Hello,

Our research group studies propulsion by sunlight, and we need one solar sail spacecraft for our own experiments. It will fly from the Earth inward to Venus's distance. We want to learn whether a large film sail opens reliably in space, pushes the craft, and can carry thin solar cells. One flight craft is all we will build.

The sail needs at least 160 m² of area, with at least 10 m² of thin solar cells on it, whose output we measure. The first part of the opening must be slow, and we must be able to pause it. We want pictures that show the whole open sail in one frame. Afterwards we want to trim where the sail points without spending propellant. The 28 V supply must keep working with the Sun up to 45 degrees off the craft's face.

We share a launch. The limits are 350 kg fuelled, 1.8 m across and 1.0 m high above the separation plane with the sail stowed. Expect 10 g along the launch axis; the first mode must lie above 50 Hz. The launcher holds us by a 610 mm class clamp band: lip 630 mm across with a 5 mm edge, 15 degree flank, neck 604 mm. Four pads on a 200 mm radius stand 4 mm above that plane.

We supply a gamma-ray polarimeter (3.7 kg, 170 mm across, 118 mm tall, four M5 screws on a 130 mm square), which must look away from the Sun. We also send eight dust-sensing films, 250 mm square, and a radio beacon.

Our own people will fill the craft, so the propellant must be neither flammable nor poisonous.

We can spend 8 million euros on the hardware, without launch and operations. There is no second craft to share any tooling.

Kind regards

---

### What the brief asks of the layout

Three demands pull against each other: 160 m² of film, a 1.8 m launch envelope, and an opening that can be paused. The price must also cover a single craft, so anything that needs its own tooling or a long development starts at a disadvantage.

At launch the craft sees 10 g: 310 kg gives 30 kN through the clamp band. In flight the loads are tiny, but no part may ever snag the film.

### Spin instead of booms

A 160 m² square has a half diagonal of 8.9 m. Four booms of that length would hold it flat without spin, but they need deployers and a development programme that one craft can't repay. Spin needs only a 0.5 kg mass at each corner and thrusters that the craft wants anyway. So the craft is a drum that turns about the Sun line.

The sail is 14 m square. From 196 m², the opening round the hub takes about 12 and the gaps along the diagonals 3.6, which leaves 180 m². Sixteen cell rows of 2.9 x 0.24 m make 11.1 m².

### A sail made from table lengths

One sheet would need a cutting table as large as the sail. Instead, four petals are joined by 68 bridges across the diagonals. Each petal is spliced from pieces up to 2.91 m long, laser-cut on a 3 m table. That choice serves the price.

The film is drawn as aluminised PET, 7.5 µm thick; only the tapes are polyimide. PET costs less but stands less heat: near Venus, under 2,600 W/m², a black sheet that radiates from both faces reaches 116 °C, and PET softens from about 75 °C. Film, bridges, patches and blankets must therefore become polyimide, at a higher price. The seam tapes are 63.5 mm wide and 30 µm thick, lie on both faces of every seam, and stop tears. Cells and panels hang on the tape by their long edges, so that the film beneath can grow with heat.

For pointing, corner vanes would need stiff roots that a limp film can't give. Seventy-two liquid crystal panels near the edges change their reflection in step with the spin and have no moving part.

### Opening it slowly

Stowed, the sail is a band 300 mm high, wound on foam round the drum between two shelves. Simply letting go would be light, but couldn't be paused. Four upright rollers therefore hold the folded arms against the drum. They ride on a toothed ring that turns 726 degrees at 0.2 degrees a second, about an hour, and pays the arms out. Then four latches trip together, the rollers fall flat along the tangent, and spin spreads the film.

An arm pulls up to 10 N by estimate. Four of them at 0.715 m ask 29 N m, so the ring is designed for 35. A 5 N m gearmotor through 284 and 17 teeth gives 84 N m before losses, rated 75. The sail pulls the ring onward during a pause; the brake holds 0.1 x 100 x 16.7 = 167 N m.

The ring is ground 304 stainless, 9 mm thick, and the pinion is phosphor bronze, which doesn't gall on it in vacuum. Eight grooved rollers on double-row bearings carry the ring. Two set the tooth mesh; the other six stand back 1 mm, so that they can't fight over its position. For launch four 5 kN bolt breakers hold the ring, which with its guides pulls 19 kg x 98 m/s² = 1.9 kN. Solenoids and switches stay on the deck, so no slip ring is needed.

### A tube, two decks and eight struts

Launch load enters a 600 mm tube of 4.76 mm 5052 sheet, rolled and welded: 30 kN over the 6,600 mm² left beside its hand holes is 4.5 MPa. The equipment deck reaches out to 800 mm radius and would sag at its rim. Doubling its 9.53 mm plate adds 44 kg and uses up the mass margin. Eight struts from the top of the tube weigh about 5 kg together and hang the deck near its screws to the drum.

Honeycomb decks would be lighter, but bonded panels with an insert at every thread are dear for one craft. The decks are 6061 plate, laser-cut, drilled and tapped. Peel shims take up what welding leaves.

### Keeping the hot face from the cold hub

The sunward deck carries 340 rigid cells and runs up to 110 K hotter than the drum. It stands on 6 mm glass epoxy spacers. At the drum's screws it grows 1.6 mm; the M5 screws have 1.75 mm of room to each side in 8.5 mm holes. The 0.15 mm left must cover errors of place, still to be toleranced. Blankets, drawn in aluminised PET like the sail, cover most of the hub beneath it, and 0.24 m² of silvered FEP under the equipment radiates 80 W at 20 °C. The units take 77 W, so the balance with heat leaking in near Venus must be worked out before release.

### Propellant our customer can handle

Nitrogen is harmless, but at 200 bar this tank would need a 22 mm wall for the same stress, and would hold only about 6 kg. HFC-134a is non-flammable, of low toxicity, and liquid under its own vapour pressure; 20 kg fits into 27 litres, and its vapour drives the nozzles. At the relief valve's 17 bar the spun 304 domes see 1.7 x 185 / (2 x 1.9) = 83 MPa.

Eight nozzles of 0.4 N stand at 745 mm radius. Two opposed ones spin the craft up with 0.6 N m, two spin it down, and four push along the axis. Valves, pipes and manifold have heaters, so that vapour doesn't condense in them.

### Pictures, power and wiring

To see corners 9.9 m away, even a 120 degree lens must stand 5.7 m off the sail. A mast that long is another deployment. Two small cameras are sprung off instead: 0.14 J on 0.3 kg gives just under 1 m/s.

Radios, gyros, batteries, valves and sensors are bought. Seven milled boxes share one shape and one board outline. Eight cables reach the petals through glands, with slack for the opening sail.

### Putting it together and opening it again

The tube is welded and the launch ring shimmed square. Deck, manifold and thrusters follow while the tube is open from above. The tank is then lowered in, and its pipes are swaged through hand holes. Ring, boxes and drum come next. The upper deck parts between two rows of cells, so either half lifts off for service with its cells in place. The sail is joined, folded and wound last.

### Check against the brief

- Sail area: met, 180 m² against 160. Thin cells: met, 10.4 m² clear of seams and terminals against 10; a curve tracer measures them.
- Slow opening with pauses: to be tested; the drive's sums allow it.
- Whole sail in one picture: to be tested, once the ejected cameras' lens angle is fixed.
- Pointing without propellant: the panels are there; their torque has to be worked out against the spin, then tested.
- 28 V supply at 45 degrees: to be tested, because the antenna and cameras on the sunward deck then shade some cells. Unshaded, 10.6 A x 28.5 V x 0.71 = 214 W near the Earth. The units take 77 W and the heaters on average about 90 W by estimate. With every heater on, 217 W, the batteries must help. The boards' draw and each string's shade still have to be worked out.
- Mass: met, 290 kg dry and 310 kg fuelled, against 350.
- Size stowed: met, 1.6 m across and 0.90 m high, against 1.8 and 1.0. The fallen guides later reach 820 mm radius, past the deck's rim.
- 10 g: the tube's 4.5 MPa, tripled at a hole's edge, stays under annealed 5052's 65 MPa yield; the struts' welds have to be worked out, and all is to be tested. First mode: the lower deck alone is estimated near 60 Hz; the upper deck on its soft spacers has to be worked out against 50 Hz, and both tested.
- Clamp band, pads and polarimeter: met; the lip is 630 x 5 mm, the flank 15 degrees, the neck 604 mm, switches meet the pads, and the polarimeter hangs under the lower deck, 12 mm above the separation plane.
- Dust films and beacon: met; the films lie on the shaded face and the beacon has a bay.
- Propellant: met.
- Heat at Venus's distance: not met while film and blankets are PET. The upper deck is estimated at 114 °C; to be tested.
- Price: not costed; quotes are needed to set against the 8 million euros. Plate decks, spliced film and spin in place of booms serve it.

Weak spots remain. The fold pattern isn't worked out, and the band's 22 mm thickness is an estimate; a trial fold must settle both. The film under the dark cells near Venus needs a heat test. All four guides must fall together, which is still to be timed. Sideways launch loads still have to come from the launcher.

Still to be changed in the model:
- PET to polyimide, in the sail and the blankets. No film may be ordered or cut before that, so it holds up the release.

design.py (build123d, millimetres) builds the pieces and their assembly, and ends with product, the parts list, where each made piece names the folder of its shop programs. Its other words: bodies: what moves as one, the first standing still; joins: how the copies of a body hold; joints: a tree, each at 0 in the pose drawn; stops: copies that meet at the end of a range; couples: gears, screws, belts and cables; followers: pushed along until they touch; springs: their two ends; cables: drawn only; order: each copy with the way it comes from, and how far; show: about six seconds of the product at work; stands: false if it is held, hung or bolted down; spins: how it spins; yearly: how many are made in a year; spec: the ratings, loads, sizes and flows of such a product; drives: what moves each axis; balances: it walks, flies, swims or balances. Part 1 of 5:

FILE: design.py
"""Z is the spin axis and points at the Sun; the launch ring stands on z = 0."""

import math
from collections import Counter
from functools import cache
from itertools import count
from typing import NamedTuple

from build123d import *


# ---------------------------------------------------------------- sail
SAIL_HALF = 7000
SAIL_Z = 435  # level with the middle of the upright guides
FILM, MIRROR_NM = 0.0075, 80
TAPE = 0.03
PETAL_GAP = 120
OPENING_HALF, OPENING_R = 1810, 9000  # the inner edge is an arc
HEM = 10  # the tapes of both faces meet beyond the film's edge
STRIP_W, BUTT, STRIP_ROUND, GORE_ROUND = 1330, 1, 3, 3  # four strips of the roll's width run along each petal
STRIP_L = 2660  # each strip is spliced from lengths that the cutting table takes
MATCH_NOTCH_D = 8  # in the middle of a length's edges, where the next strip's splice comes; the tapes cover it
SEAM_W = 63.5  # one tape serves both faces
EDGE_RUN_W, EDGE_LAND_W = 2 * SEAM_W, 90  # the sunward face has a double run round the edge, whose outer part is left to the bridges
BORDER_W, BORDER_TAPE_W, BORDER_PITCH = 230, 55, 85
HARNESS_W, HARNESS_T, TERMINAL_W = 20, 0.05, 35
HARNESS_LAP, SAIL_TERMINAL_X = 10, 1500  # how far a terminal laps its panel or cell, and where a cable meets its petal
PANEL_L, PANEL_W, PANEL_T, PANEL_PITCH = 1000, 250, 0.07, 1090
PANEL_ROWS = ((6600, 660, 5), (6000, 1200, 4))  # from the centre, first end from the petal's middle, panels
CELL_L, CELL_W, CELL_T, CELL_MODULES, CELL_SEAM_W = 2900, 240, 0.025, 9, 10
CELL_ROWS = ((3980, 600), (4270, 880))  # from the centre, first end from the petal's middle
DUST_SIDE, DUST_T, DUST_X = 250, 0.04, 2000
WINDOWS, WINDOW_FIRST, WINDOW_PITCH = 18, 2720, 396  # square openings between the bridges of a diagonal
BRIDGE_L, BRIDGE_W, BRIDGE_T = WINDOW_PITCH - PETAL_GAP, 260, 0.025
PATCH_T, TIP_PATCH_L, TIP_PATCH_NOSE = 0.125, 368, 40
EYE_D, EYE_EDGE, EYE_SPREAD = 6, 15, 14
CORD_D, LOOP_R = 3, 12
TIP_MASS_AT = 10180
TIP_D, TIP_L, TIP_ROUND = 40, 60, 4  # 0.5 kg
TIP_CONE, TIP_CONE_L, TIP_GROOVE_AT = 15, 28, 14  # the tail is a cone, which is free of its seat as soon as it moves
TIP_NECK_D, TIP_NECK_L, TIP_EYE_EDGE = 12, 18, 8
PIN_GROOVE_W, TIP_GROOVE_D = 6, 24

# ---------------------------------------------------------------- hub structure
HUB_R = 800
PLATE = 9.53
SHELL = 4.76
LAUNCH_H, LAUNCH_LIP_R, LAUNCH_LIP_H, LAUNCH_WEDGE = 36, 315, 5, 15  # 610 mm clamp band face
LAUNCH_NECK_R, LAUNCH_FILLET, LAUNCH_RECESS_R, LAUNCH_RECESS_H, LAUNCH_BORE_R = 302, 3, 292, 25, 268
LAUNCH_SCREW_R, LAUNCH_SCREWS = 280, 24
BULKHEAD_R, BULKHEAD_T, BULKHEAD_WINDOW_D, BULKHEAD_WINDOW_R = 312, 12.7, 90, 140
SHIM_D, SHIM = 16, 1  # shims are peeled to suit what welding leaves, so that launch ring and decks are screwed down flat and square
PILOT_R, PILOT_H = LAUNCH_BORE_R - 0.1, 3  # centres the launch ring
BASE_Z = LAUNCH_H + SHIM - PILOT_H  # underside of the bulkhead
BULKHEAD_Z = BASE_Z + BULKHEAD_T
TUBE_R, TOP_FLANGE_R, TOP_SCREW_R = 300, 268, 280
HAND_HOLE_D, HAND_HOLE_ANGLE, HAND_HOLE_Z = 120, 45, 240  # for the spanners at the pipes' ferrules
DECK_FLANGE_R, DECK_SCREW_R, DECK_BORE_R = 340, 325, 310
FIT_UP, LAND_W, LAND_PLAY = 1.5, 25, 0.1  # rings clear the rolled tube but for eight lands, which are dressed to centre them
GUSSET_L, GUSSET_H, GUSSET_TOE, GUSSET_ANGLE = 36, 40, 8, 30  # they set the heights of the deck flange and the tank ledge
TAB_H, TAB_PLAY = 20, 0.3  # gussets and struts are tabbed into the load tube
STRUT_T, STRUT_W, STRUT_TOP_Z, STRUT_HEAD_L, STRUT_HEAD_H, STRUT_FILLET = 12.7, 25, 739, 26, 50, 6
STRUT_FOOT_R, STRUT_FOOT_L, STRUT_FOOT_H, STRUT_SCREW_X = 556, 56, 24, 15
DECK_Z = 140  # top of the lower deck
UNDER_Z = DECK_Z - PLATE
UPPER_Z = 789  # underside of the upper deck
TOP_Z = UPPER_Z + PLATE
# The upper deck runs up to 110 K warmer than the drum. It stands on glass epoxy, and grows 1.6 mm under slide washers in wide holes
DECK_ISOLATOR_T, SLIDE_WASHER_D, SLIDE_WASHER_T, GROWTH_HOLE_D = 6, 15, 2, 8.5
FLANGE_Z = UPPER_Z - DECK_ISOLATOR_T  # top of the drum
EDGE_BREAK, RIM_BREAK, END_CHAMFER, THREAD_CHAMFER = 0.5, 0.3, 1, 0.8  # the smaller break is on the large plates and rings
SPLIT, DECK_CORNER = 0.5, 3  # between the halves of a deck, and the round of their corners
DRUM_R, DRUM_FLANGE_R, DRUM_SCREW_R, DRUM_SCREWS, DRUM_SEAM = 625, 588, 602, 16, 45
DRUM_Z, DRUM_H, DRUM_GAP = DECK_Z + PLATE, FLANGE_Z - DECK_Z - 2 * PLATE, 0.05
TUBE_H = FLANGE_Z - SHIM - PLATE - BULKHEAD_Z
# Stowed, the sail is a band 300 high and 22 thick, wound taut on two foam cushions between two shelves. The upright guides press it
# 2 mm into the foam, and the latched tip masses hold its ends. Tethers and cables lie in the groove between the cushions
BAND_H, BAND_PLAY, CUSHION_T, CUSHION_H = 300, 2, 57, 110
SHELF_R, SHELF_T, SHELF_ROUND = 699, 2.28, 1
SHELF_Z, UPPER_SHELF_Z = SAIL_Z - BAND_H / 2 - BAND_PLAY - SHELF_T, SAIL_Z + BAND_H / 2 + BAND_PLAY  # their undersides
LUG_W, LUG_TONGUE_W, LUG_EYE_R, LUG_EDGE, LUG_PLAY = 48, 36, 602, 10, 0.15
LUG_SLOT, TETHER_WAY_ANGLE = (LUG_TONGUE_W + 4 * LUG_PLAY, SHELL + LUG_PLAY), 4.1
BUSH_D, BUSH_BORE, BUSH_LIP, BUSH_RIM_H, BUSH_GRIP = 22, 18, 2, 1.5, 0.4
LEAD_HOLE_D, LEAD_BORE, LEAD_BOND, SMALL_LIP = 10, 6, 0.1, 1
GLAND_THREAD, GLAND_PITCH, GLAND_REACH, GLAND_AF, GLAND_NUT_H = 16, 1.5, 10, 20, 4  # EN 62444
FEED_R = 358  # cable ways through the lower deck
TUBE_HOLE_D, TUBE_CABLE_ANGLE, TUBE_CABLE_Z = 36, 15, 720
RIM_CABLE_ANGLE, RIM_CABLE_Z, RIM_RUN_R = 32, 725, 685  # all leads of the upper deck end in four plugs outside the drum
RIM_THREAD, RIM_FLANGE_D, RIM_NOSE_D, RIM_NOSE_FROM, RIM_NOSE_L, RIM_BACK_L, RIM_PLUG_L = 28, 38, 25, 6, 12, 22, 34
SAIL_CABLE_ANGLE, SAIL_CABLE_Z, SAIL_CABLE_D = 17, SAIL_Z + 25, 6  # to each side of a petal's middle
SAIL_SLACK = (450, 1250)  # the point that a cable bows toward
PETAL_PLUG_W, PETAL_PLUG_L, PETAL_PLUG_H = 18, 12, 6
QUARTERS = (0, 90, 180, 270)
EIGHTHS = tuple(22.5 + 45 * k for k in range(8))

# ---------------------------------------------------------------- blankets and radiators
# Outside the blankets the structure has a clear trivalent passivation, which radiates little.
# Eight sheets of silvered FEP under the equipment reject its heat.
BLANKET_T = 0.25  # twelve layers, drawn pressed flat; in vacuum they loft to 3
BLANKET_GAP, BLANKET_HOLE_D, UNDER_BLANKET_R, BULKHEAD_BLANKET_R, SKIRT_Z = 3, 22, 375, 188, 168
RADIATOR_L, RADIATOR_W, RADIATOR_T, RADIATOR_R, RADIATOR_Y = 200, 150, 0.2, 478, 80  # 0.24 m2 in all

# ---------------------------------------------------------------- guide ring
MODULE, RING_TEETH, PINION_TEETH, BACKLASH, PRESSURE_ANGLE = 5, 284, 17, 0.4, 20
RING_BORE_R, RING_Z, RING_T = 665, 146.5, 9  # bore and faces are ground
RING_STOWED = -726  # two turns and 6 degrees, so that at launch each solenoid faces a bracket, not a sear
HOLD_DOWN_R, HOLD_DOWN_ANGLE, HOLD_DOWN_GAP, HOLD_DOWN_D, HOLD_DOWN_L = 686, 42, 0.3, 25, 50
PINION_AT = MODULE * (RING_TEETH + PINION_TEETH) / 2
PINION_Z, PINION_W, PINION_RECESS_D, PINION_RECESS_H = 142, 12.5, 16, 3.5
PINION_BORE, ROOT_ROUND = 10.02, 0.38 * MODULE
SHAFT_D, SHAFT_COLLAR_D, KEY_W, KEY_L, KEY_OUT = 10, 14, 3, 8, 1.2  # DIN 6885 key
GEARHEAD_D, GEARHEAD_L, GEARHEAD_PILOT_D, GEARHEAD_PCD = 52, 52, 25, 40
MOTOR_SIDE, MOTOR_L, BRAKE_D, BRAKE_L = 42, 38, 38, 26  # NEMA 17
ROLLER_D, ROLLER_RIM_D, ROLLER_H, ROLLER_RIM_H, ROLLER_GROOVE, ROLLER_LIP_D = 32, 42, 17, 3, 9.8, 19
BEARING_BORE, BEARING_D, BEARING_W, BEARING_RACE, SPACER_D, SPACER_L = 8, 22, 11, 14, 12, 5  # double-row 30/8 bearing
ROLLER_BORE = BEARING_D - 0.01  # a light press
ROLLER_Z, ROLLER_AT = RING_Z - ROLLER_RIM_H, RING_BORE_R - ROLLER_D / 2
RING_PLAY = 1  # the two rollers beside the pinion set the mesh; the other six stand back by this
AXLE_WASHER_T, CIRCLIP_T, CIRCLIP_GROOVE_D, CIRCLIP_GROOVE_W = 1.6, 1, 23, 1.1  # DIN 472 22 x 1
CIRCLIP_BACK, CIRCLIP_LUG, CIRCLIP_GAP, CIRCLIP_EYE_D = 2.5, 4.2, 5.1, 2
BEARING_Z = DECK_Z + AXLE_WASHER_T + SPACER_L
ROLLER_SEAT = BEARING_Z + BEARING_W - ROLLER_Z

# ---------------------------------------------------------------- guides: x is the way a guide lies, y points inward, the hinge is the origin
GUIDE_R, GUIDE_ANGLE, GUIDE_SWING = 715, 38, 90  # a guide falls along the tangent, the way that the sail draws it
GUIDE_TUBE_D, GUIDE_TUBE_WALL, GUIDE_TUBE_L = 25.4, 1.6, 316
BUFFER_D, BUFFER_H, BUFFER_STUD, BUFFER_AT = 40, 35, 8, 200  # an open guide lies on it
BUFFER_R, BUFFER_ANGLE = math.hypot(GUIDE_R, BUFFER_AT), GUIDE_ANGLE + math.degrees(math.atan2(BUFFER_AT, GUIDE_R))
ARM_W, ARM_EDGE, ARM_SCREW_R, ARM_SCREW_Y = 50, 10, 686, 15  # the buffer stands on an arm outside the ring
GUIDE_Z = RING_Z + RING_T + PLATE + BUFFER_H + GUIDE_TUBE_D / 2
ANGLE_BASE, ANGLE_H, ANGLE_T, BRACKET_FROM, BRACKET_TO = 63.5, 88.9, 12.7, -38, 36
BRACKET_Z = RING_Z + RING_T - GUIDE_Z
BRACKET_HOLES = ((-18, 34), (20, 33))
KNUCKLE_R, KNUCKLE_T, KNUCKLE_L, KNUCKLE_FILLET, SIDE_PLAY = 20, 20, 56, 4, 0.2
HINGE_D, HINGE_L, HINGE_PLAY = 10, 50, 0.03
HINGE_BUSH_D, HINGE_BUSH_L, HINGE_BUSH_RIM_D, HINGE_BUSH_RIM = 12, 9, 18, 1  # ISO 3547, PTFE-lined
KNUCKLE_Y = KNUCKLE_T / 2 + HINGE_BUSH_RIM  # to the faces of its bushes
WALL_Y = -KNUCKLE_Y - SIDE_PLAY
NOTCH_W, NOTCH_R = 6.6, 15.5
PIN_D, PIN_GRIP, SPRING_PIN_L, UPRIGHT_STOP_L = 6, 0.02, 65, 30
SPRING_PIN_AT, UPRIGHT_STOP_AT = (28, -14.5), (-(KNUCKLE_T + PIN_D) / 2, 23)
SPINDLE_D, SPINDLE_SOCKET, CROSS_PIN_D, CROSS_PIN_L, CROSS_PIN_AT = 12.7, 34, 3, 28, 30
GUIDE_BUSH_D, GUIDE_BUSH_BORE, GUIDE_BUSH_L, GUIDE_BUSH_RIM = 22, 12.9, 15, 3
GUIDE_NOSE, ROLLER_PLAY = 2, 0.6  # the bushes' rims are flush with the roller and bevelled, so that a falling guide can't catch the band
SPINDLE_L = SPINDLE_SOCKET + GUIDE_TUBE_L + 2 * GUIDE_BUSH_RIM + 2 * ROLLER_PLAY
ARBOR_D, ARBOR_L, ARBOR_RIM_D, ARBOR_RIM_H, ARBOR_BORE = 17, 27.6, 27, 1, 10.1
COIL_WIRE, COIL_R, COIL_PITCH, COIL_TURNS, COIL_LEG, COIL_PRELOAD = 2.3, 11, 2.9, 8, 34, 50  # 1.2 N m upright, 0.43 lying
SEAR_NOSE_W, SEAR_NOSE_TOP, SEAR_BACK, SEAR_BELLY = 6, -16.7, -24, -33.5
SEAR_PIVOT = (-28, SEAR_NOSE_TOP)  # level with the nose, which so leaves the notch without pushing the guide back
SEAR_PIVOT_D, SEAR_PIVOT_L, SEAR_PLAY, SEAR_BOSS = 8, 10, 0.1, 8
SEAR_FRONT, SEAR_CHEST, SEAR_TOP = 56, -26, 41  # these balance the sear on its pivot, so that no launch load lifts it
SEAR_FOOT, SEAR_FOOT_H, SEAR_LEG_W, SEAR_TOE, SEAR_FILLET = BRACKET_Z, 5, 8, -124, 2.5
SEAR_LIFT, SEAR_OVERTRAVEL = 7.1, 1.9  # degrees until the nose is clear of the notch, and what the trip pin adds
SEAR_Y = -KNUCKLE_Y + PLATE / 2
SEAR_SPRING_X, SEAR_SPRING_D, SEAR_SPRING_WIRE, SEAR_SPRING_L, SEAR_POCKET = 7, 6, 0.5, 12.2, 6
SEAR_SPRING_FREE, SEAR_SPRING_COILS = 24, 10
TRIP_X, TRIP_GAP, TRIP_STROKE, TRIP_SLEEVE = -82, 2.3, 10, 10
SENSOR_X, SENSOR_GAP = -118, 1.5  # the sear's toe lifts to 12 from a switch that is sure to be on to 2.7 and off from 5.8
TRIP_TIP_Z, SENSOR_TIP_Z = (GUIDE_Z + SEAR_FOOT - gap for gap in (TRIP_GAP, SENSOR_GAP))

# ---------------------------------------------------------------- releases
TRIP_D, TRIP_L, PULLER_D, PULLER_L = 51, 76, 25, 48
NOSE_L, NOSE_THREAD = 9, 12  # M12 x 1, on actuators, cartridge valves and switches
BIG_THREAD = 16  # M16 x 1, on the hold-downs and the fill valve
PULLER_PIN_D, PULLER_STROKE, PULLER_TIP = 5, 5, 11
HOLDER_R, HOLDER_ANGLE, HOLDER_SIDE, HOLDER_CHIN, HOLDER_FLOOR = 705, 3, 63.5, 28.5, 13
HOLDER_SCREW_Y, HOLDER_ROUND, SEAT_ROUND, SEAT_PLAY = 24, 12, 3, 0.2
HOLDER_L = HOLDER_FLOOR + TIP_CONE_L
# The holders stand on ledges just over the guides' path. A seated mass's eye is 229 from the middle of the band, and its tether spans 275.
PERCH_Z, PERCH_W, PULLER_LEAD_Z = 607, 70, 712
PERCH_SLOT = (LUG_TONGUE_W + 4 * LUG_PLAY, PLATE + 2 * LUG_PLAY)
LAUNCHER_R, LAUNCHER_SIDE, LAUNCHER_H, LAUNCHER_ROUND = 745, 79, 50.8, 10
LAUNCHER_BORE, LAUNCHER_FLOOR, LAUNCHER_POCKET_D, LAUNCHER_POCKET_FLOOR, LAUNCHER_SCREW = 55.4, 16, 26, 3, 29
CAMERA_D, CAMERA_L, CAMERA_BORE, CAMERA_ROOF = 55, 60, 43, 3
CAMERA_GROOVE_AT, CAMERA_GROOVE_DEPTH, CAMERA_LID_T, CAMERA_LID_SPIGOT, LENS_D, AERIAL_HOLE_D = 18, 4.5, 3, 5, 12, 8
CAMERA_LID_D, CAMERA_SPIGOT_D, LAUNCHER_BORE_FLOOR = 53, CAMERA_BORE - 0.1, LAUNCHER_FLOOR - 0.5
START_SWITCH_R, START_SWITCH_D = 17, 4  # the floor of the cup holds it open until the camera leaves
EJECT_SPRING_D, EJECT_SPRING_WIRE, EJECT_SPRING_FREE, EJECT_SPRING_COILS, EJECT_TRAVEL = 24, 1.2, 40, 4, 60

# ---------------------------------------------------------------- propulsion
TANK_R, TANK_WALL, TANK_Z = 185, 1.9, 480  # 27 litres
GIRTH_R, GIRTH_T, GIRTH_SCREW_R, GIRTH_SCREWS, GIRTH_HOLE_D = 252, 6.35, 238, 8, 7
LEDGE_R, LEDGE_FEED_R, ISOLATOR_D, ISOLATOR_T = 215, 272, 16, 3
INSULATOR_D = 12  # the smaller washers under the manifold, thrusters and batteries
LEDGE_Z = TANK_Z - GIRTH_T / 2 - ISOLATOR_T  # its top
OUTLET_AF, OUTLET_L, OUTLET_SPIGOT_D, OUTLET_SPIGOT_L, OUTLET_HOLE_D = 38.1, 40, 20, 4, 20.2
OUTLET_Z = TANK_Z - GIRTH_T / 2 - math.sqrt((TANK_R + TANK_WALL) ** 2 - (OUTLET_HOLE_D / 2) ** 2) - OUTLET_L
PORT, PORT_THREAD, PASSAGE_D = 10, 7, 4  # M10 x 1 ports
PIPE_D, PIPE_WALL, PIPE_SOCKET, PIPE_BEND_R, PIPE_JOG, PIPE_JOG_ANGLE, PIPE_LEAD = 6.35, 0.7, 12, 20, 10, 20, 50
FITTING_L, FILTER_L, VALVE_L, VALVE_D, LATCH_VALVE_L = 22, 50, 62, 24, 52
SENSOR_L, SENSOR_GLAND_D, SENSOR_GLAND_L, SWITCH_REACH, SWITCH_BODY_L, PROXIMITY_D = 42, 9, 8, 16, 28, 8
HEATER_FROM, HEATER_W, HEATER_T, MANIFOLD_HEATER_D, PIPE_HEATER_D = 45, 90, 0.8, 60, 9
LINER_D, LINER_LAP, SLEEVE_PLAY = 7, 1, 0.1  # polyimide tape parts the feed pipe from its heater's blanket
FEED_LOOP_R, FEED_LOOP_Z = 130, 185  # the loop takes up the tank's place and its growth
FILL_R, FILL_VALVE_REACH = 205, 29  # the fill valve and, opposite, the relief valve's vent stand in the bulkhead's outer face
BOSS_AF, BOSS_L, RELIEF_VALVE_L, VENT_RISE, VENT_HOLE_D = 25.4, 22, 46, 40, 11  # the relief valve stands on top, in the vapour
BOSS_Z = 2 * TANK_Z - OUTLET_Z - OUTLET_L + BOSS_L  # its top
MANIFOLD_AF, MANIFOLD_H, MANIFOLD_LEVELS, GALLERY_Z, MANIFOLD_SCREW_R, LATCH_VALVE_R = 100, 70, (14, 34), 54, 40, 32
# Each set has two axial nozzles, one that spins up and one that spins down; the other set's like nozzle stands opposite, for a pure couple.
SET_ANGLES = ((22.5, 67.5, 202.5, 337.5), (112.5, 157.5, 247.5, 292.5))  # thrusters of sets A and B
LATCH_VALVE_ANGLES, LATCH_VALVE_ROOM, MAIN_D, INLET_D = (22.5, 157.5), 20, (6, 5), 8
SEAL_BORE, SEAL_DEPTH, SEAL_AT, SEAL_CORD, SEAL_ROOT_D, SEAL_GROOVE_W = 8, 29, 24, 1.5, 5.6, 2  # each valve's nose seals in a reamed bore
MANIFOLD_Z = BULKHEAD_Z + ISOLATOR_T
PIPE_Z = MANIFOLD_Z + sum(MANIFOLD_LEVELS) / 2
THRUSTER_R, THRUSTER_T, THRUSTER_HEAD, THRUSTER_WEB, THRUSTER_FOOT_W, THRUSTER_FOOT_T = 745, 31.75, 36, 14, 60, 10
THRUSTER_SCREW_Y, THRUSTER_FILLET = 22, 7
THRUSTER_DROP = UNDER_Z - ISOLATOR_T - PIPE_Z
PIPE_FROM = MANIFOLD_AF / 2 + FITTING_L - PIPE_SOCKET
PIPE_SHORT = 1  # a pipe stops short of one socket's floor
PIPE_L = THRUSTER_R - THRUSTER_T / 2 - VALVE_L + PIPE_SOCKET - PIPE_SHORT - PIPE_FROM
NOZZLE_AF, NOZZLE_HEX_L, NOZZLE_D, NOZZLE_L, THROAT_D, NOZZLE_EXIT_D, NOZZLE_CONE = 14.287, 6, 9, 14, 0.8, 6, 60  # 0.4 N at 5 bar
DAMPER_R, DAMPER_D, DAMPER_WALL, CLIP_W, CLIP_T, CLIP_REACH = 250, 12.7, 0.9, 12, 1.5, 16
FILLER_ANGLE, FILLER_GAP, FILLER_W, FILLER_H, FILLER_BORE, FILLER_WAY = 90, 4.6, 19.05, 25.4, 8, 6  # the gap is in degrees
SEPARATION_R = 200  # the launcher's pads stand 4 above the clamp face and press the plungers in

# ---------------------------------------------------------------- equipment
BAY_R, BAYS, BAY_SCREW_X, BAY_SCREW_Y = 469, 16, 92, 45  # one hole pattern for all boxes
BOX_L, BOX_W, BOX_H, BOX_FOOT_L, BOX_FOOT_T, BOX_ROUND = 170, 120, 28, 198, 5, 6
BOX_ROOM_L, BOX_ROOM_W, BOX_FLOOR, BOX_LEDGE, BOX_PAD, BOX_CORNER = 150, 112, 3, 9, 19, 7
LID_T, LID_SCREW_X, LID_SCREW_Y, LID_WINDOW_W, LID_WINDOW_GAP = 2.28, 80, 48, 20, 2.5
BOARD_L, BOARD_W, BOARD_T, BOARD_ROUND, BOARD_SCREW_X, BOARD_SCREW_Y, BOARD_HOLE_D = 140, 100, 1.6, 4, 63, 43, 3.2
DSUB = {25: (53, 47.04, 38.4), 37: (69.3, 63.5, 54.8)}  # IEC 60807-3, by ways: lengths of the flange, between the jack posts and of the shell
BUS_WAYS, LOAD_WAYS, SOCKET_X = 25, 37, 56  # of two sizes, so that neither plug of a box fits the other socket
SOCKET_W, SOCKET_SHELL_W, SOCKET_H, PLUG_W, PLUG_SHOULDER, PLUG_H, PLUG_GRIP = 12.5, 8, 6, 16, 24, 38, 0.04
JACK_D, JACK_PITCH, JACK_POST_D, JACK_REACH = 2.84, 0.635, 4.8, 4  # 4-40 UNC
SMA_D, SMA_PITCH, SMA_THREAD_L, SMA_L, ANTENNA_SMA_L, COAX_PLUG_L = 6.35, 0.706, 5, 10, 18, 20  # SMA, 1/4-36 UNS
COAX_X, COAX_SPACING = 60, 20
WEIGHT_W, WEIGHT_T = 110, 6.35
SHADE_R, PAYLOAD_SCREW, POLARIMETER_D, POLARIMETER_H = 480, 65, 170, 118
POLARIMETER_ANGLE, ANTENNA_ANGLE, PATCH_ANTENNA_ANGLE, ARMING_ANGLE = 45, 135, 225, 315
SERVICE_PITCH = 55  # battery plug, arming plug and umbilical socket stand in a row under the lower deck
ANTENNA_SIDE, ANTENNA_SCREW, ANTENNA_H, FOOT_T = 76, 30, 70, 4
ANTENNA_STEM_R, PATCH_ANTENNA_R, ARMING_NECK_D, WATCH_BODY = 14, 80, 17, 38
WATCH_R, WATCH_ANGLE, WATCH_W, WATCH_LEG, WATCH_DROP, WATCH_BEND_R = 735, 45, 44, 40, 58, 3  # fixed cameras
WATCH_AXIS, WATCH_SCREW_Y, WATCH_FOOT_SCREW = 36, 13, 26

# ---------------------------------------------------------------- sunward face: u runs across the cell rows, v along them
ARRAY_TURN, ARRAY_PITCH, RIGID_CELL_W, RIGID_CELL_L, RIGID_CELL_T, RIGID_CELL_PITCH = -22, 120, 80, 40, 1.5, 40.5
# The cells in the order in which they are wired, to and fro over one half of the deck and then the other.
# A run is its row, the v of its first cell, and its number of cells, negative toward -v.
CELL_RUNS = ((-6, 80, 3), (-5, 405, -21), (-4, -526, 27), (-3, 608, -31), (-2, -668, 34), (-1, 709, -36), (0, -760, 24), (0, 355, 11),
             (1, 749, -38), (2, -709, 36), (3, 480, -29), (4, -567, 26), (5, 440, -21), (6, -160, 3))
STRING_CELLS = 17  # twenty like strings: 37 V at peak power near the Earth and 31 V, hot, near Venus, for a bus of 28.5 V
# The upper deck parts along a lane between two rows, and its screws stand in lanes, so that either half lifts off with its cells.
DECK_SPLIT_U, DRUM_SCREW_U, TOP_SCREW_U = ARRAY_PITCH / 2, (-540, -300, 50, 70, 300, 540), (-180, 50, 70, 180)
DECK_HALVES = {"Lower deck drive half": (0, 0), "Lower deck antenna half": (180, 0), "Upper deck sensor half": (ARRAY_TURN, DECK_SPLIT_U),
               "Upper deck antenna half": (ARRAY_TURN + 180, -DECK_SPLIT_U)}  # the side that is kept, and where it begins
ANTENNA_V = 258
AERIAL_AT, AERIAL_D = (-60, -150), 28  # it hears the ejected cameras
HOIST_U = 420  # four M8 threads in the drum's top flange take hoist studs, through wide holes in the deck
SLIT_SENSOR_AT, FINE_SENSOR_AT, SUN_SCREW_Y = (735, 301), (700, 31), 32
LAUNCHER_CABLE_Y, SUN_RECESS_H = 125, 2

BASE = (Align.CENTER, Align.CENTER, Align.MIN)
HANG = (Align.CENTER, Align.CENTER, Align.MAX)
UP, DOWN = (0, 0, 1), (0, 0, -1)
FLIP = Rot(180, 0, 0)
COARSE = {3: 0.5, 4: 0.7, 5: 0.8, 6: 1, 8: 1.25}
CLEARANCE = {3: 3.4, 4: 4.5, 5: 5.5, 6: 6.6, 8: 9}
SUNK_HEAD = {4: 9, 5: 11.2}  # ISO 10642


# ================================================================ places and features
def sin(degrees):
    return math.sin(math.radians(degrees))


def cos(degrees):
    return math.cos(math.radians(degrees))


def at(r, angle, z=0):
    """A place on a circle about the spin axis: x points outward."""
    return Rot(0, 0, angle) * Pos(r, 0, z)


def circle_of(r, number, z=0):
    return [at(r, 360 * (k + 0.5) / number, z) for k in range(number)]


def corners(x, y, z=0):
    return [Pos(a * x, b * y, z) for a, b in ((1, 1), (-1, 1), (-1, -1), (1, -1))]


def sides(y, x=0, z=0):
    return [Pos(x, y, z), Pos(x, -y, z)]


def each_of(outer, inner):
    return [a * b for a in outer for b in inner]


def facing(point, normal):
    return Plane(origin=point, z_dir=normal).location


def spot(place, x=0, y=0, z=0):
    return [round(v, 4) for v in (place * Pos(x, y, z)).position]


def way(place, x=0, y=0, z=0):
    return [round(v, 6) for v in (place * Pos(x, y, z)).position - place.position]


class Drilling(NamedTuple):
    """A drilled hole: its mouth, its way in, the drill and its full depth, and what follows the drill."""
    at: tuple
    along: tuple
    d: float
    depth: float
    tap: float = 0
    tap_depth: float = 0
    pitch: float = 0
    sink: float = 0
    ream: float = 0


def tapped(point, along, size, depth, pitch=None):
    pitch = pitch or COARSE[size]
    return Drilling(tuple(point), along, round(size - pitch, 1), depth + 2.5 * pitch, size, depth, pitch)


def reamed(point, along, d, depth):
    return Drilling(tuple(point), along, round(d - (0.3 if d < 13 else 0.5), 1), depth, ream=d)


def plate_taps(places, size, pitch=None, t=PLATE):
    return [tapped((*spot(p)[:2], t), DOWN, size, t + 3, pitch) for p in places]


def plate_holes(places, size, t=PLATE):
    return [Drilling((*spot(p)[:2], t), DOWN, CLEARANCE[size], t + 2) for p in places]


def plate_sinks(places, size):
    return [Drilling((*spot(p)[:2], PLATE), DOWN, CLEARANCE[size], PLATE + 2, sink=SUNK_HEAD[size]) for p in places]


def turned(outline):
    """The solid that an outline of (radius, z) sweeps about z."""
    with BuildPart() as body:
        with BuildSketch(Plane.XZ):
            Polygon(*outline, align=None)
        revolve(axis=Axis.Z)
    return body.part


def stepped(start, *steps, bore=0):
    """An outline of (radius, z) from steps of (diameter, length) that rise from z = start."""
    outline, z = [(bore / 2, start)], start
    for d, length in steps:
        outline += [(d / 2, z), (d / 2, z + length)]
        z += length
    return [*outline, (bore / 2, z)]


@cache
def drill_shape(d, depth, tap, tap_depth, sink, ream):
    r, mouth = (ream or d) / 2, []
    if tap:
        mouth = [(tap / 2, 0), (tap / 2, tap_depth), (r, tap_depth)]
    elif sink:
        mouth = [(sink / 2, 0), (r, sink / 2 - r)]
    return turned([(0, 0), *(mouth or [(r, 0)]), (r, depth), (0, depth + r * math.tan(math.radians(31)))])


def drill(holes):
    """Cuts the holes into the part that is being built."""
    for d in sorted({h.d for h in holes}):
        add([facing(h.at, h.along) * drill_shape(h.d, h.depth, h.tap, h.tap_depth, h.sink, h.ream) for h in holes if h.d == d], mode=Mode.SUBTRACT)


def circles(part, *radii):
    return part.edges().filter_by(GeomType.CIRCLE).filter_by(lambda e: any(abs(e.radius - r) < 0.01 for r in radii))


def flat(places):
    return [tuple(spot(p)[:2]) for p in places]


def inside_corners(sketch, *points):
    return [sketch.vertices().sort_by_distance((*p, 0))[0] for p in points]


# ---------------------------------------------------------------- stations on the hub
GUIDES = [at(GUIDE_R, GUIDE_ANGLE + q, GUIDE_Z) * Rot(0, 0, 90) for q in QUARTERS]
UPRIGHT = Rot(90, 0, 0)  # stands a flat piece up in a guide's plane
MESH_ROLLERS = (0, 7)
ROLLERS = [at(ROLLER_AT - (0 if k in MESH_ROLLERS else RING_PLAY), a, DECK_Z) for k, a in enumerate(EIGHTHS)]
MOTOR, TRAVEL_SWITCH = GEARED = [at(PINION_AT, a, UNDER_Z) for a in (0, 180)]
MOTOR_SCREWS = each_of(GEARED, circle_of(GEARHEAD_PCD / 2, 4, PLATE))
HOLD_DOWNS = [at(HOLD_DOWN_R, HOLD_DOWN_ANGLE + q, UNDER_Z) * FLIP for q in QUARTERS]
HOLD_DOWN_ENDS = [at(HOLD_DOWN_R, (HOLD_DOWN_ANGLE + q - RING_STOWED) % 360, RING_Z) for q in QUARTERS]  # over the hold-downs when stowed
STRUT_SCREWS = [at(STRUT_FOOT_R + x, a, DECK_Z) for a in EIGHTHS for x in (-STRUT_SCREW_X, STRUT_SCREW_X)]
GUSSETS = [*(at(TUBE_R, GUSSET_ANGLE + q, UNDER_Z - PLATE) for q in QUARTERS),
           *(at(TUBE_R - SHELL, GUSSET_ANGLE + q, LEDGE_Z - PLATE) * Rot(0, 0, 180) for q in QUARTERS)]
TRIPS = [g * Pos(TRIP_X, SEAR_Y, UNDER_Z - GUIDE_Z) * FLIP for g in GUIDES]
LATCH_SENSORS = [g * Pos(SENSOR_X, SEAR_Y, UNDER_Z - GUIDE_Z) * FLIP for g in GUIDES]
BRACKET_SCREWS = each_of(GUIDES, [Pos(x, y, BRACKET_Z + ANGLE_T) for x, y in BRACKET_HOLES])
BUFFER_ARMS = [at(0, BUFFER_ANGLE + q, RING_Z + RING_T) for q in QUARTERS]
ARM_SCREWS = each_of(BUFFER_ARMS, sides(ARM_SCREW_Y, ARM_SCREW_R, PLATE))
THRUSTERS = [at(THRUSTER_R, a, PIPE_Z) for a in EIGHTHS]
THRUSTER_SCREWS = each_of(THRUSTERS, sides(THRUSTER_SCREW_Y, z=DECK_Z - PIPE_Z))
BAY_PLACES = circle_of(BAY_R, BAYS, DECK_Z)
BAY_SCREWS = each_of(BAY_PLACES, corners(BAY_SCREW_X, BAY_SCREW_Y))
FEEDS = [at(FEED_R, a, DECK_Z) for a in EIGHTHS]
POLARIMETER, SHADE_ANTENNA, PATCH_ANTENNA, ARMING = (at(SHADE_R, a, UNDER_Z) * FLIP for a in (POLARIMETER_ANGLE, ANTENNA_ANGLE, PATCH_ANTENNA_ANGLE,
        ARMING_ANGLE))
BATTERY_PLUG, UMBILICAL = (ARMING * Pos(x, 0) for x in (-SERVICE_PITCH, SERVICE_PITCH))
PAYLOAD_SCREWS = each_of([POLARIMETER, PATCH_ANTENNA], corners(PAYLOAD_SCREW, PAYLOAD_SCREW, FOOT_T))
ARRAY = Rot(0, 0, ARRAY_TURN) * Pos(0, 0, TOP_Z)
ANTENNAS = [SHADE_ANTENNA, ARRAY * Pos(0, ANTENNA_V)]
AERIAL = ARRAY * Pos(*AERIAL_AT)
ANTENNA_SCREWS = each_of(ANTENNAS, corners(ANTENNA_SCREW, ANTENNA_SCREW, FOOT_T))
SUN_SENSORS = [at(*SLIT_SENSOR_AT, TOP_Z), at(*FINE_SENSOR_AT, TOP_Z)]
SUN_SCREWS = each_of(SUN_SENSORS, sides(SUN_SCREW_Y, z=FOOT_T))
LAUNCHERS = [at(LAUNCHER_R, ARRAY_TURN + a, TOP_Z) for a in (0, 180)]
LAUNCHER_SCREWS = each_of(LAUNCHERS, [p * FLIP for p in corners(LAUNCHER_SCREW, LAUNCHER_SCREW, -PLATE)])
PERCHES = [at(0, HOLDER_ANGLE + q, PERCH_Z + PLATE) * FLIP for q in QUARTERS]
HOLDERS = [p * Pos(HOLDER_R, 0, -HOLDER_SIDE / 2) for p in PERCHES]
HOLDER_SCREWS = each_of(HOLDERS, sides(HOLDER_SCREW_Y, HOLDER_L / 2, HOLDER_SIDE / 2 + PLATE))
WATCHERS = [at(WATCH_R, WATCH_ANGLE + q, UPPER_Z) for q in QUARTERS]
WATCHER_SCREWS = each_of(WATCHERS, [p * FLIP for p in sides(WATCH_SCREW_Y, -WATCH_FOOT_SCREW, -LID_T)])
UPPER_FEEDS = [p * Pos(0, 0, -PLATE) * FLIP for p in (*SUN_SENSORS, *(p * Pos(0, LAUNCHER_CABLE_Y) for p in LAUNCHERS))]
RIGID_CELLS = [(row, first + math.copysign(k * RIGID_CELL_PITCH, number)) for row, first, number in CELL_RUNS for k in range(abs(number))]
STRINGS = [RIGID_CELLS[k:k + STRING_CELLS] for k in range(0, len(RIGID_CELLS), STRING_CELLS)]
STRING_ENDS = [string[end] for string in STRINGS for end in (0, -1)]


def lead_way(row, v):
    """The lane beside a cell that its lead takes, and where it goes down, outside the drum. The fine sun sensor shuts one end of lane 3.5."""
    inward = abs(row) == 6 or (row == 3 and v > 0)
    lane = row + (0.5 if (row > 0) != inward else -0.5)
    return lane, math.copysign(math.sqrt(RIM_RUN_R**2 - (lane * ARRAY_PITCH) ** 2), v)


LEAD_WAYS = sorted({lead_way(*cell) for cell in STRING_ENDS})
LEAD_FEEDS = [ARRAY * Pos(lane * ARRAY_PITCH, v, -PLATE) * FLIP for lane, v in LEAD_WAYS]
CELL_PLACES = [ARRAY * Pos(row * ARRAY_PITCH, v) for row, v in RIGID_CELLS]
DRUM_TOP_SCREWS, TUBE_TOP_SCREWS, HOIST_POINTS = (
    [ARRAY * Pos(u, side * math.sqrt(r**2 - u**2)) for u in lanes for side in (1, -1)]
    for r, lanes in ((DRUM_SCREW_R, DRUM_SCREW_U), (TOP_SCREW_R, TOP_SCREW_U), (DRUM_SCREW_R, (-HOIST_U, HOIST_U))))
UPPER_SCREWS = DRUM_TOP_SCREWS + TUBE_TOP_SCREWS
TANK_SEATS = circle_of(GIRTH_SCREW_R, GIRTH_SCREWS, LEDGE_Z)
LEDGE_FEEDS = [at(LEDGE_FEED_R, TUBE_CABLE_ANGLE + q, LEDGE_Z) for q in QUARTERS]
CLIPS = [p * FLIP for p in circle_of(DAMPER_R, 4, BASE_Z)]
MANIFOLD_SCREWS = [at(MANIFOLD_SCREW_R, q, BASE_Z) * FLIP for q in QUARTERS]
SEPARATION_SWITCHES = [p * FLIP for p in circle_of(SEPARATION_R, 4, BASE_Z)]
FILL_VALVE, VENT = (Pos(0, y, BASE_Z) * FLIP for y in (-FILL_R, FILL_R))
RADIATORS = each_of([at(RADIATOR_R, q, UNDER_Z) for q in QUARTERS], [p * FLIP for p in sides(RADIATOR_Y)])


# ================================================================ sail pieces, drawn for the petal on +y
def petal_outline(side, inner, outer):
    """A petal's outline, set in from the diagonals by side and from the opening by inner, and cut off at y = outer."""
    lift = side * math.sqrt(2)
    with BuildSketch() as outline:
        Polygon((0, lift), (outer - lift, outer), (lift - outer, outer), align=None)
        with Locations((0, OPENING_HALF - OPENING_R)):
            Circle(OPENING_R + inner, mode=Mode.SUBTRACT)
    return outline.sketch


def row_y(row):
    """The inner edge of a row of film strips; row 0 lies at the opening."""
    return SAIL_HALF - (4 - row) * STRIP_W


def row_butts(row):
    return [STRIP_L * (k - row / 2) for k in range(row + 1)]


@cache
def make_film_strip():
    with BuildPart() as strip:
        with BuildSketch() as outline:
            Rectangle(STRIP_L - BUTT, STRIP_W - BUTT)
            fillet(outline.vertices(), STRIP_ROUND)
            with Locations(sides((STRIP_W - BUTT) / 2)):
                Circle(MATCH_NOTCH_D / 2, mode=Mode.SUBTRACT)
        thicken(amount=FILM, normal_override=UP)
    return strip.part


def gore(row, left):
    with BuildPart() as film:
        with BuildSketch() as outline:
            add(petal_outline(PETAL_GAP / 2 + HEM, HEM, row_y(row + 1) - BUTT / 2))
            with Locations((row_butts(row)[-1] + BUTT / 2, row_y(row) + BUTT / 2)):
                Rectangle(SAIL_HALF, SAIL_HALF, align=Align.MIN, mode=Mode.INTERSECT)
            if left:
                mirror(about=Plane.YZ, mode=Mode.REPLACE)
            if row == 0:
                fillet(outline.vertices(), GORE_ROUND)
        thicken(amount=FILM, normal_override=UP)
    return film.part


@cache
def make_inner_gore_right():
    return gore(0, False)


@cache
def make_inner_gore_left():
    return gore(0, True)


@cache
def make_end_gore_right():
    return gore(1, False)


@cache
def make_end_gore_left():
    return gore(1, True)


def seam_lines():
    with BuildSketch() as lines:
        with Locations([(0, row_y(row)) for row in (1, 2, 3)]):
            Rectangle(2 * SAIL_HALF, SEAM_W)
        with Locations([(x, row_y(row) + STRIP_W / 2) for row in range(4) for x in row_butts(row)]):
            Rectangle(SEAM_W, STRIP_W)
    return lines.sketch


@cache
def make_seam_tape():
    """Tear-stop tape on the shaded face: over every seam and round the petal."""
    with BuildPart() as tape:
        with BuildSketch():
            add(petal_outline(PETAL_GAP / 2, 0, SAIL_HALF))
            add(petal_outline(PETAL_GAP / 2 + SEAM_W, SEAM_W, SAIL_HALF - SEAM_W), mode=Mode.SUBTRACT)
            add(seam_lines())
            add(petal_outline(PETAL_GAP / 2, 0, SAIL_HALF), mode=Mode.INTERSECT)
        extrude(amount=-TAPE)
    return tape.part


# Rows of panels and of cells: from the centre, first end from the petal's middle, length and width
CARRIED = [*((y, first, PANEL_L + (number - 1) * PANEL_PITCH, PANEL_W) for y, first, number in PANEL_ROWS),
           *((y, first, CELL_L, CELL_W) for y, first in CELL_ROWS)]


@cache
def make_seam_cover():
    """Tear-stop tape on the sunward face: over every seam, round the petal, under its border, and under the long edges of panels and cells.
    These hang on the tape alone, so that the film beneath them is free to grow with heat and doesn't curl them"""
    with BuildPart() as cover:
        with BuildSketch():
            add(petal_outline(PETAL_GAP / 2, 0, SAIL_HALF))
            add(petal_outline(PETAL_GAP / 2 + EDGE_RUN_W, EDGE_RUN_W, SAIL_HALF - BORDER_W), mode=Mode.SUBTRACT)
            add(seam_lines())
            for y, first, length, width in CARRIED:
                with Locations([(side * (first + length / 2), y + edge * (width - SEAM_W) / 2) for side in (1, -1) for edge in (1, -1)]):
                    Rectangle(length, SEAM_W)
            add(petal_outline(PETAL_GAP / 2, 0, SAIL_HALF), mode=Mode.INTERSECT)
        extrude(amount=TAPE)
    return cover.part


def along_edge(outer, width):
    lift = (PETAL_GAP / 2 + EDGE_LAND_W + BUTT) * math.sqrt(2)
    with BuildPart() as tape:
        with BuildSketch():
            with Locations((0, outer - width / 2)):
                Trapezoid(2 * (outer - lift), width, 45, rotation=180)
        extrude(amount=TAPE)
    return tape.part


@cache
def make_border_band():
    return along_edge(SAIL_HALF, BORDER_W)


@cache
def make_border_tape(line):
    return along_edge(SAIL_HALF - line * BORDER_PITCH, BORDER_TAPE_W)


PANELS = [Pos(side * (first + PANEL_L / 2 + k * PANEL_PITCH), y) for y, first, number in PANEL_ROWS for side in (1, -1) for k in range(number)]
CELLS = [Pos(side * (first + CELL_L / 2), y) for y, first in CELL_ROWS for side in (1, -1)]
TERMINALS = [p * Pos(math.copysign(PANEL_L + TERMINAL_W - HARNESS_LAP, p.position.X) / 2, 0) for p in PANELS]  # toward the nearer diagonal
TRUNK_SIDE, TRUNK_INNER = PETAL_GAP / 2 + EDGE_LAND_W + BUTT, EDGE_LAND_W + BUTT

def harness_outline():
    """Up both diagonals, with a branch beside each row of panels and between each pair of cell rows."""
    lead_y, lead_l = (CELL_ROWS[0][0] + CELL_ROWS[1][0]) / 2, CELL_ROWS[0][1] + CELL_L - CELL_ROWS[1][1]
    branches = [(y - (PANEL_W + HARNESS_W) / 2, first) for y, first, _ in PANEL_ROWS] + [(lead_y, CELL_ROWS[1][1])]
    with BuildSketch() as outline:
        add(petal_outline(TRUNK_SIDE, TRUNK_INNER, branches[0][0] + HARNESS_W / 2))
        add(petal_outline(TRUNK_SIDE + HARNESS_W, TRUNK_INNER + HARNESS_W, SAIL_HALF), mode=Mode.SUBTRACT)
        with Locations([(side * (first + SAIL_HALF / 2), y) for y, first in branches for side in (1, -1)]):
            Rectangle(SAIL_HALF, HARNESS_W)
        with Locations([(side * (CELL_ROWS[1][1] + lead_l / 2), lead_y) for side in (1, -1)]):
            Rectangle(lead_l, CELL_ROWS[1][0] - CELL_ROWS[0][0] - CELL_W + 2 * HARNESS_LAP)
        add(petal_outline(TRUNK_SIDE, TRUNK_INNER, SAIL_HALF), mode=Mode.INTERSECT)
    return outline.sketch


@cache
def make_petal_harness():
    """Flat cable, whose terminals lap over the panels and cells."""
    with BuildPart() as harness:
        with BuildSketch():
            add(harness_outline())
        extrude(amount=HARNESS_T)
        with Locations(TERMINALS):
            Box(TERMINAL_W + HARNESS_LAP, PANEL_W, PANEL_T + HARNESS_T, align=BASE)
        for places, size in ((PANELS, (PANEL_L, PANEL_W, PANEL_T)), (CELLS, (CELL_L, CELL_W, CELL_T))):  # what it laps over
            with Locations(places):
                Box(*size, align=BASE, mode=Mode.SUBTRACT)
    return harness.part


@cache
def make_laminate(length, width, thickness):
    """Steering panels, dust sensors, rigid cells and radiators."""
    with BuildPart() as sheet:
        Box(length, width, thickness, align=BASE)
    return sheet.part


@cache
def make_thin_cell_row():
    with BuildPart() as row:
        Box(CELL_L, CELL_W, CELL_T, align=BASE)
        with BuildSketch(Plane.XY.offset(CELL_T)):  # the seams between its modules
            with GridLocations(CELL_L / CELL_MODULES, 0, CELL_MODULES - 1, 1):
                Rectangle(CELL_SEAM_W, CELL_W)
        extrude(amount=-CELL_T / 2, mode=Mode.SUBTRACT)
    return row.part


@cache
def make_bridge():
    with BuildPart() as bridge:
        with BuildSketch():
            Rectangle(BRIDGE_L, BRIDGE_W)
        extrude(amount=BRIDGE_T)
    return bridge.part


@cache
def make_inner_patch():
    with BuildPart() as patch:
        with BuildSketch():
            Rectangle(BRIDGE_L, BRIDGE_W)
            with Locations(sides(EYE_SPREAD, EYE_EDGE - BRIDGE_L / 2)):
                Circle(EYE_D / 2, mode=Mode.SUBTRACT)
        extrude(amount=PATCH_T)
    return patch.part


@cache
def make_tip_patch():
    shoulder = TIP_PATCH_L - (BRIDGE_W - TIP_PATCH_NOSE) / 2
    with BuildPart() as patch:
        with BuildSketch():
            Polygon((0, -BRIDGE_W / 2), (shoulder, -BRIDGE_W / 2), (TIP_PATCH_L, -TIP_PATCH_NOSE / 2), (TIP_PATCH_L, TIP_PATCH_NOSE / 2),
                    (shoulder, BRIDGE_W / 2), (0, BRIDGE_W / 2), align=None)
            with Locations((TIP_PATCH_L - EYE_EDGE, 0)):
                Circle(EYE_D / 2, mode=Mode.SUBTRACT)
        extrude(amount=PATCH_T)
    return patch.part


def loop_centre(eye_length):
    """How far a tether's loop is centred from the eye that it pulls on."""
    inside = LOOP_R - CORD_D / 2
    return EYE_D / 2 + math.sqrt(inside**2 - (eye_length / 2) ** 2)


@cache
def make_tether(start, end, twist=0):
    """A cord along x with a spliced loop at each end, centred at start and end; the second loop is turned about the cord by twist."""
    with BuildPart() as tether:
        with Locations(Location((start, 0, 0), (90, 0, 0)), Location((end, 0, 0), (90 - twist, 0, 180))):
            Torus(LOOP_R, CORD_D / 2, rotation=(0, 0, 90))
        with Locations(Location((start + LOOP_R, 0, 0), (0, 90, 0))):
            Cylinder(CORD_D / 2 - 0.1, end - start - 2 * LOOP_R, align=BASE)
    return tether.part


@cache
def make_soft_shackle():
    """A loop of cord that closes over its own knot; the knot isn't drawn"""
    with BuildPart() as shackle:
        Torus(LOOP_R, CORD_D / 2, rotation=(90, 0, 90))
    return shackle.part


TIP_EYE = [Drilling((TIP_NECK_D / 2, 0, TIP_L + TIP_NECK_L - TIP_EYE_EDGE), (-1, 0, 0), EYE_D, TIP_NECK_D + 1)]
TIP_TAIL_D = TIP_D - 2 * TIP_CONE_L * math.tan(math.radians(TIP_CONE))


@cache
def make_tip_mass():
    with BuildPart() as mass:
        with BuildSketch(Plane.XZ) as outline:
            Polygon((0, 0), (TIP_TAIL_D / 2, 0), (TIP_D / 2, TIP_CONE_L), (TIP_D / 2, TIP_L), (0, TIP_L), align=None)
            fillet(inside_corners(outline, (TIP_TAIL_D / 2, 0), (TIP_D / 2, TIP_L)), TIP_ROUND)
            with Locations((TIP_GROOVE_D / 2, TIP_GROOVE_AT)):  # the pin puller's groove
                Rectangle(TIP_D, PIN_GROOVE_W, align=(Align.MIN, Align.CENTER), mode=Mode.SUBTRACT)
        revolve(axis=Axis.Z)
        Cylinder(TIP_NECK_D / 2, TIP_L + TIP_NECK_L, align=BASE)
        chamfer(mass.edges().sort_by(Axis.Z)[-1], END_CHAMFER)
        drill(TIP_EYE)
    return mass.part


# ================================================================ hub structure
LAUNCH_WEDGE_Z = LAUNCH_LIP_H + (LAUNCH_LIP_R - LAUNCH_NECK_R) * math.tan(math.radians(LAUNCH_WEDGE))
LAUNCH_HOLES = [Drilling(tuple(spot(p)), DOWN, CLEARANCE[6], LAUNCH_H - LAUNCH_RECESS_H + 1) for p in circle_of(LAUNCH_SCREW_R, LAUNCH_SCREWS,
        LAUNCH_H)]
LAUNCH_EDGES = ((LAUNCH_LIP_R, 0), (LAUNCH_RECESS_R, 0), (LAUNCH_BORE_R, LAUNCH_RECESS_H), (LAUNCH_BORE_R, LAUNCH_H), (LAUNCH_NECK_R, LAUNCH_H))


@cache
def make_launch_ring():
    with BuildPart() as ring:
        with BuildSketch(Plane.XZ) as section:
            Polygon((LAUNCH_RECESS_R, 0), (LAUNCH_LIP_R, 0), (LAUNCH_LIP_R, LAUNCH_LIP_H), (LAUNCH_NECK_R, LAUNCH_WEDGE_Z), (LAUNCH_NECK_R, LAUNCH_H),
                    (LAUNCH_BORE_R, LAUNCH_H), (LAUNCH_BORE_R, LAUNCH_RECESS_H), (LAUNCH_RECESS_R, LAUNCH_RECESS_H), align=None)
            fillet(inside_corners(section, (LAUNCH_NECK_R, LAUNCH_WEDGE_Z)), LAUNCH_FILLET)
        revolve(axis=Axis.Z)
        chamfer([e for r, z in LAUNCH_EDGES for e in circles(ring, r) if abs(e.center().Z - z) < 0.01], RIM_BREAK)
        drill(LAUNCH_HOLES)
    return ring.part


def round_plate(outer_r, inner_r, drilled, cut=(), thickness=PLATE, half=None, corner=0):
    """A disc or ring of plate with cut holes of (diameter, places) and drilled ones; half keeps what lies toward an angle, from a distance on."""
    with BuildPart() as plate:
        with BuildSketch() as outline:
            Circle(outer_r)
            if inner_r:
                Circle(inner_r, mode=Mode.SUBTRACT)
            for d, places in cut:
                with Locations(flat(places)):
                    Circle(d / 2, mode=Mode.SUBTRACT)
            if half is not None:
                with Locations(at(half[1] + SPLIT / 2 + outer_r, half[0])):
                    Rectangle(2 * outer_r, 3 * outer_r, mode=Mode.INTERSECT)
            if corner:
                fillet(outline.edges().filter_by(GeomType.LINE).vertices(), corner)
        extrude(amount=thickness)
        drill(drilled)
    return plate.part


def lies_on(half, point):
    return point[0] * cos(half[0]) + point[1] * sin(half[0]) > half[1]


def toward(half, holes):
    return [h for h in holes if lies_on(half, h.at)]


BULKHEAD_WINDOWS = [at(BULKHEAD_WINDOW_R, q) for q in QUARTERS]
BULKHEAD_HOLES = [*plate_taps(circle_of(LAUNCH_SCREW_R, LAUNCH_SCREWS), 6, t=BULKHEAD_T), *plate_taps([FILL_VALVE, VENT], BIG_THREAD, 1, BULKHEAD_T),
                  *plate_taps([p * Pos(-CLIP_REACH, 0) for p in CLIPS], 5, t=BULKHEAD_T), *plate_holes(MANIFOLD_SCREWS, 5, BULKHEAD_T),
                  *plate_taps(SEPARATION_SWITCHES, NOSE_THREAD, 1, BULKHEAD_T)]
DECK_FLANGE_HOLES = plate_taps(circle_of(DECK_SCREW_R, 12), 6)
TOP_FLANGE_HOLES = plate_taps(TUBE_TOP_SCREWS, 5)
LEDGE_HOLES = plate_taps(TANK_SEATS, 6)
DRUM_TOP_FLANGE_HOLES = plate_taps(DRUM_TOP_SCREWS, 5) + plate_taps(HOIST_POINTS, 8)
DRUM_FLANGE_HOLES = plate_taps(circle_of(DRUM_SCREW_R, DRUM_SCREWS), 5)
LOWER_DECK_HOLES = [*plate_taps(BAY_SCREWS + PAYLOAD_SCREWS, 5), *plate_taps(ANTENNA_SCREWS[:4], 4), *plate_taps(LATCH_SENSORS, PROXIMITY_D, 1),
                    *plate_taps([*TRIPS, ARMING, BATTERY_PLUG, UMBILICAL], NOSE_THREAD, 1), *plate_taps(HOLD_DOWNS, BIG_THREAD, 1),
                    *plate_sinks(MOTOR_SCREWS, 4), *(reamed((*p, PLATE), DOWN, GEARHEAD_PILOT_D, PLATE + 3) for p in flat(GEARED)),
                    *(reamed((*p, PLATE), DOWN, BEARING_BORE + 0.02, PLATE + 3) for p in flat(ROLLERS)), *plate_holes(STRUT_SCREWS, 6),
                    *plate_holes(circle_of(DECK_SCREW_R, 12), 6), *plate_holes(circle_of(DRUM_SCREW_R, DRUM_SCREWS) + THRUSTER_SCREWS, 5)]
UPPER_DECK_HOLES = [*(h._replace(d=GROWTH_HOLE_D) for h in plate_holes(UPPER_SCREWS, 5)), *plate_taps([AERIAL], NOSE_THREAD, 1),
                    *plate_taps(ANTENNA_SCREWS[4:] + SUN_SCREWS + WATCHER_SCREWS, 4), *plate_holes(LAUNCHER_SCREWS, 5)]


@cache
def make_bulkhead_plate():
    return round_plate(BULKHEAD_R, 0, BULKHEAD_HOLES, ((BULKHEAD_WINDOW_D, BULKHEAD_WINDOWS),), BULKHEAD_T)


@cache
def make_bulkhead():
    with BuildPart() as bulkhead:
        add(make_bulkhead_plate())
        with BuildSketch():  # the launch ring's seat
            Circle(BULKHEAD_R + 1)
            Circle(PILOT_R, mode=Mode.SUBTRACT)
        extrude(amount=PILOT_H, mode=Mode.SUBTRACT)
        chamfer(circles(bulkhead, BULKHEAD_R, BULKHEAD_WINDOW_D / 2) + circles(bulkhead, PILOT_R).group_by(Axis.Z)[0], RIM_BREAK)
    return bulkhead.part


def tube_ring(wall_r, far_r, drilled, cut=()):
    """A ring that slides along the load tube's outer or inner wall on its lands."""
    off = math.copysign(1, far_r - wall_r)
    land_r, clear_r = wall_r + off * LAND_PLAY, wall_r + off * FIT_UP
    with BuildPart() as ring:
        add(round_plate(max(land_r, far_r), min(land_r, far_r), drilled, cut))
        with BuildSketch():
            Circle(max(wall_r, clear_r))
            Circle(min(wall_r, clear_r), mode=Mode.SUBTRACT)
            with PolarLocations(wall_r, len(EIGHTHS), EIGHTHS[0]):
                Rectangle(LAND_W, LAND_W, mode=Mode.SUBTRACT)
        extrude(amount=PLATE, mode=Mode.SUBTRACT)
    return ring.part


def with_broken_outline(plate):
    with BuildPart() as broken:
        add(plate)
        chamfer([e for face in broken.faces().sort_by(SortBy.AREA)[-2:] for e in face.outer_wire().edges()], RIM_BREAK)
    return broken.part


@cache
def make_deck_flange_plate():
    return tube_ring(TUBE_R, DECK_FLANGE_R, DECK_FLANGE_HOLES)


@cache
def make_deck_flange():
    return with_broken_outline(make_deck_flange_plate())


@cache
def make_top_flange():
    return round_plate(TUBE_R, TOP_FLANGE_R, TOP_FLANGE_HOLES)


@cache
def make_tank_ledge():
    return tube_ring(TUBE_R - SHELL, LEDGE_R, LEDGE_HOLES, ((BUSH_D, LEDGE_FEEDS),))


@cache
def make_drum_top_flange():
    return round_plate(DRUM_R, DRUM_FLANGE_R, DRUM_TOP_FLANGE_HOLES)


@cache
def make_drum_flange():
    return round_plate(DRUM_R, DRUM_FLANGE_R, DRUM_FLANGE_HOLES)


@cache
def make_lower_deck_plate(half):
    return round_plate(HUB_R, DECK_BORE_R, toward(half, LOWER_DECK_HOLES), ((BUSH_D, FEEDS), (BUSH_BORE, [SHADE_ANTENNA, PATCH_ANTENNA])),
                       half=half, corner=DECK_CORNER)


@cache
def make_upper_deck_plate(half):
    return round_plate(HUB_R, 0, toward(half, UPPER_DECK_HOLES),
                       ((BUSH_D, UPPER_FEEDS + HOIST_POINTS), (LEAD_HOLE_D, LEAD_FEEDS), (BUSH_BORE, ANTENNAS[1:])), half=half, corner=DECK_CORNER)


@cache
def make_lower_deck(half):
    return with_broken_outline(make_lower_deck_plate(half))


@cache
def make_upper_deck(half):
    return with_broken_outline(make_upper_deck_plate(half))


TUBE_HOLES = [*((a, PIPE_Z - BULKHEAD_Z, TUBE_HOLE_D) for a in EIGHTHS),
              *((q + TUBE_CABLE_ANGLE, TUBE_CABLE_Z - BULKHEAD_Z, BUSH_D) for q in QUARTERS)]  # angle, height, diameter
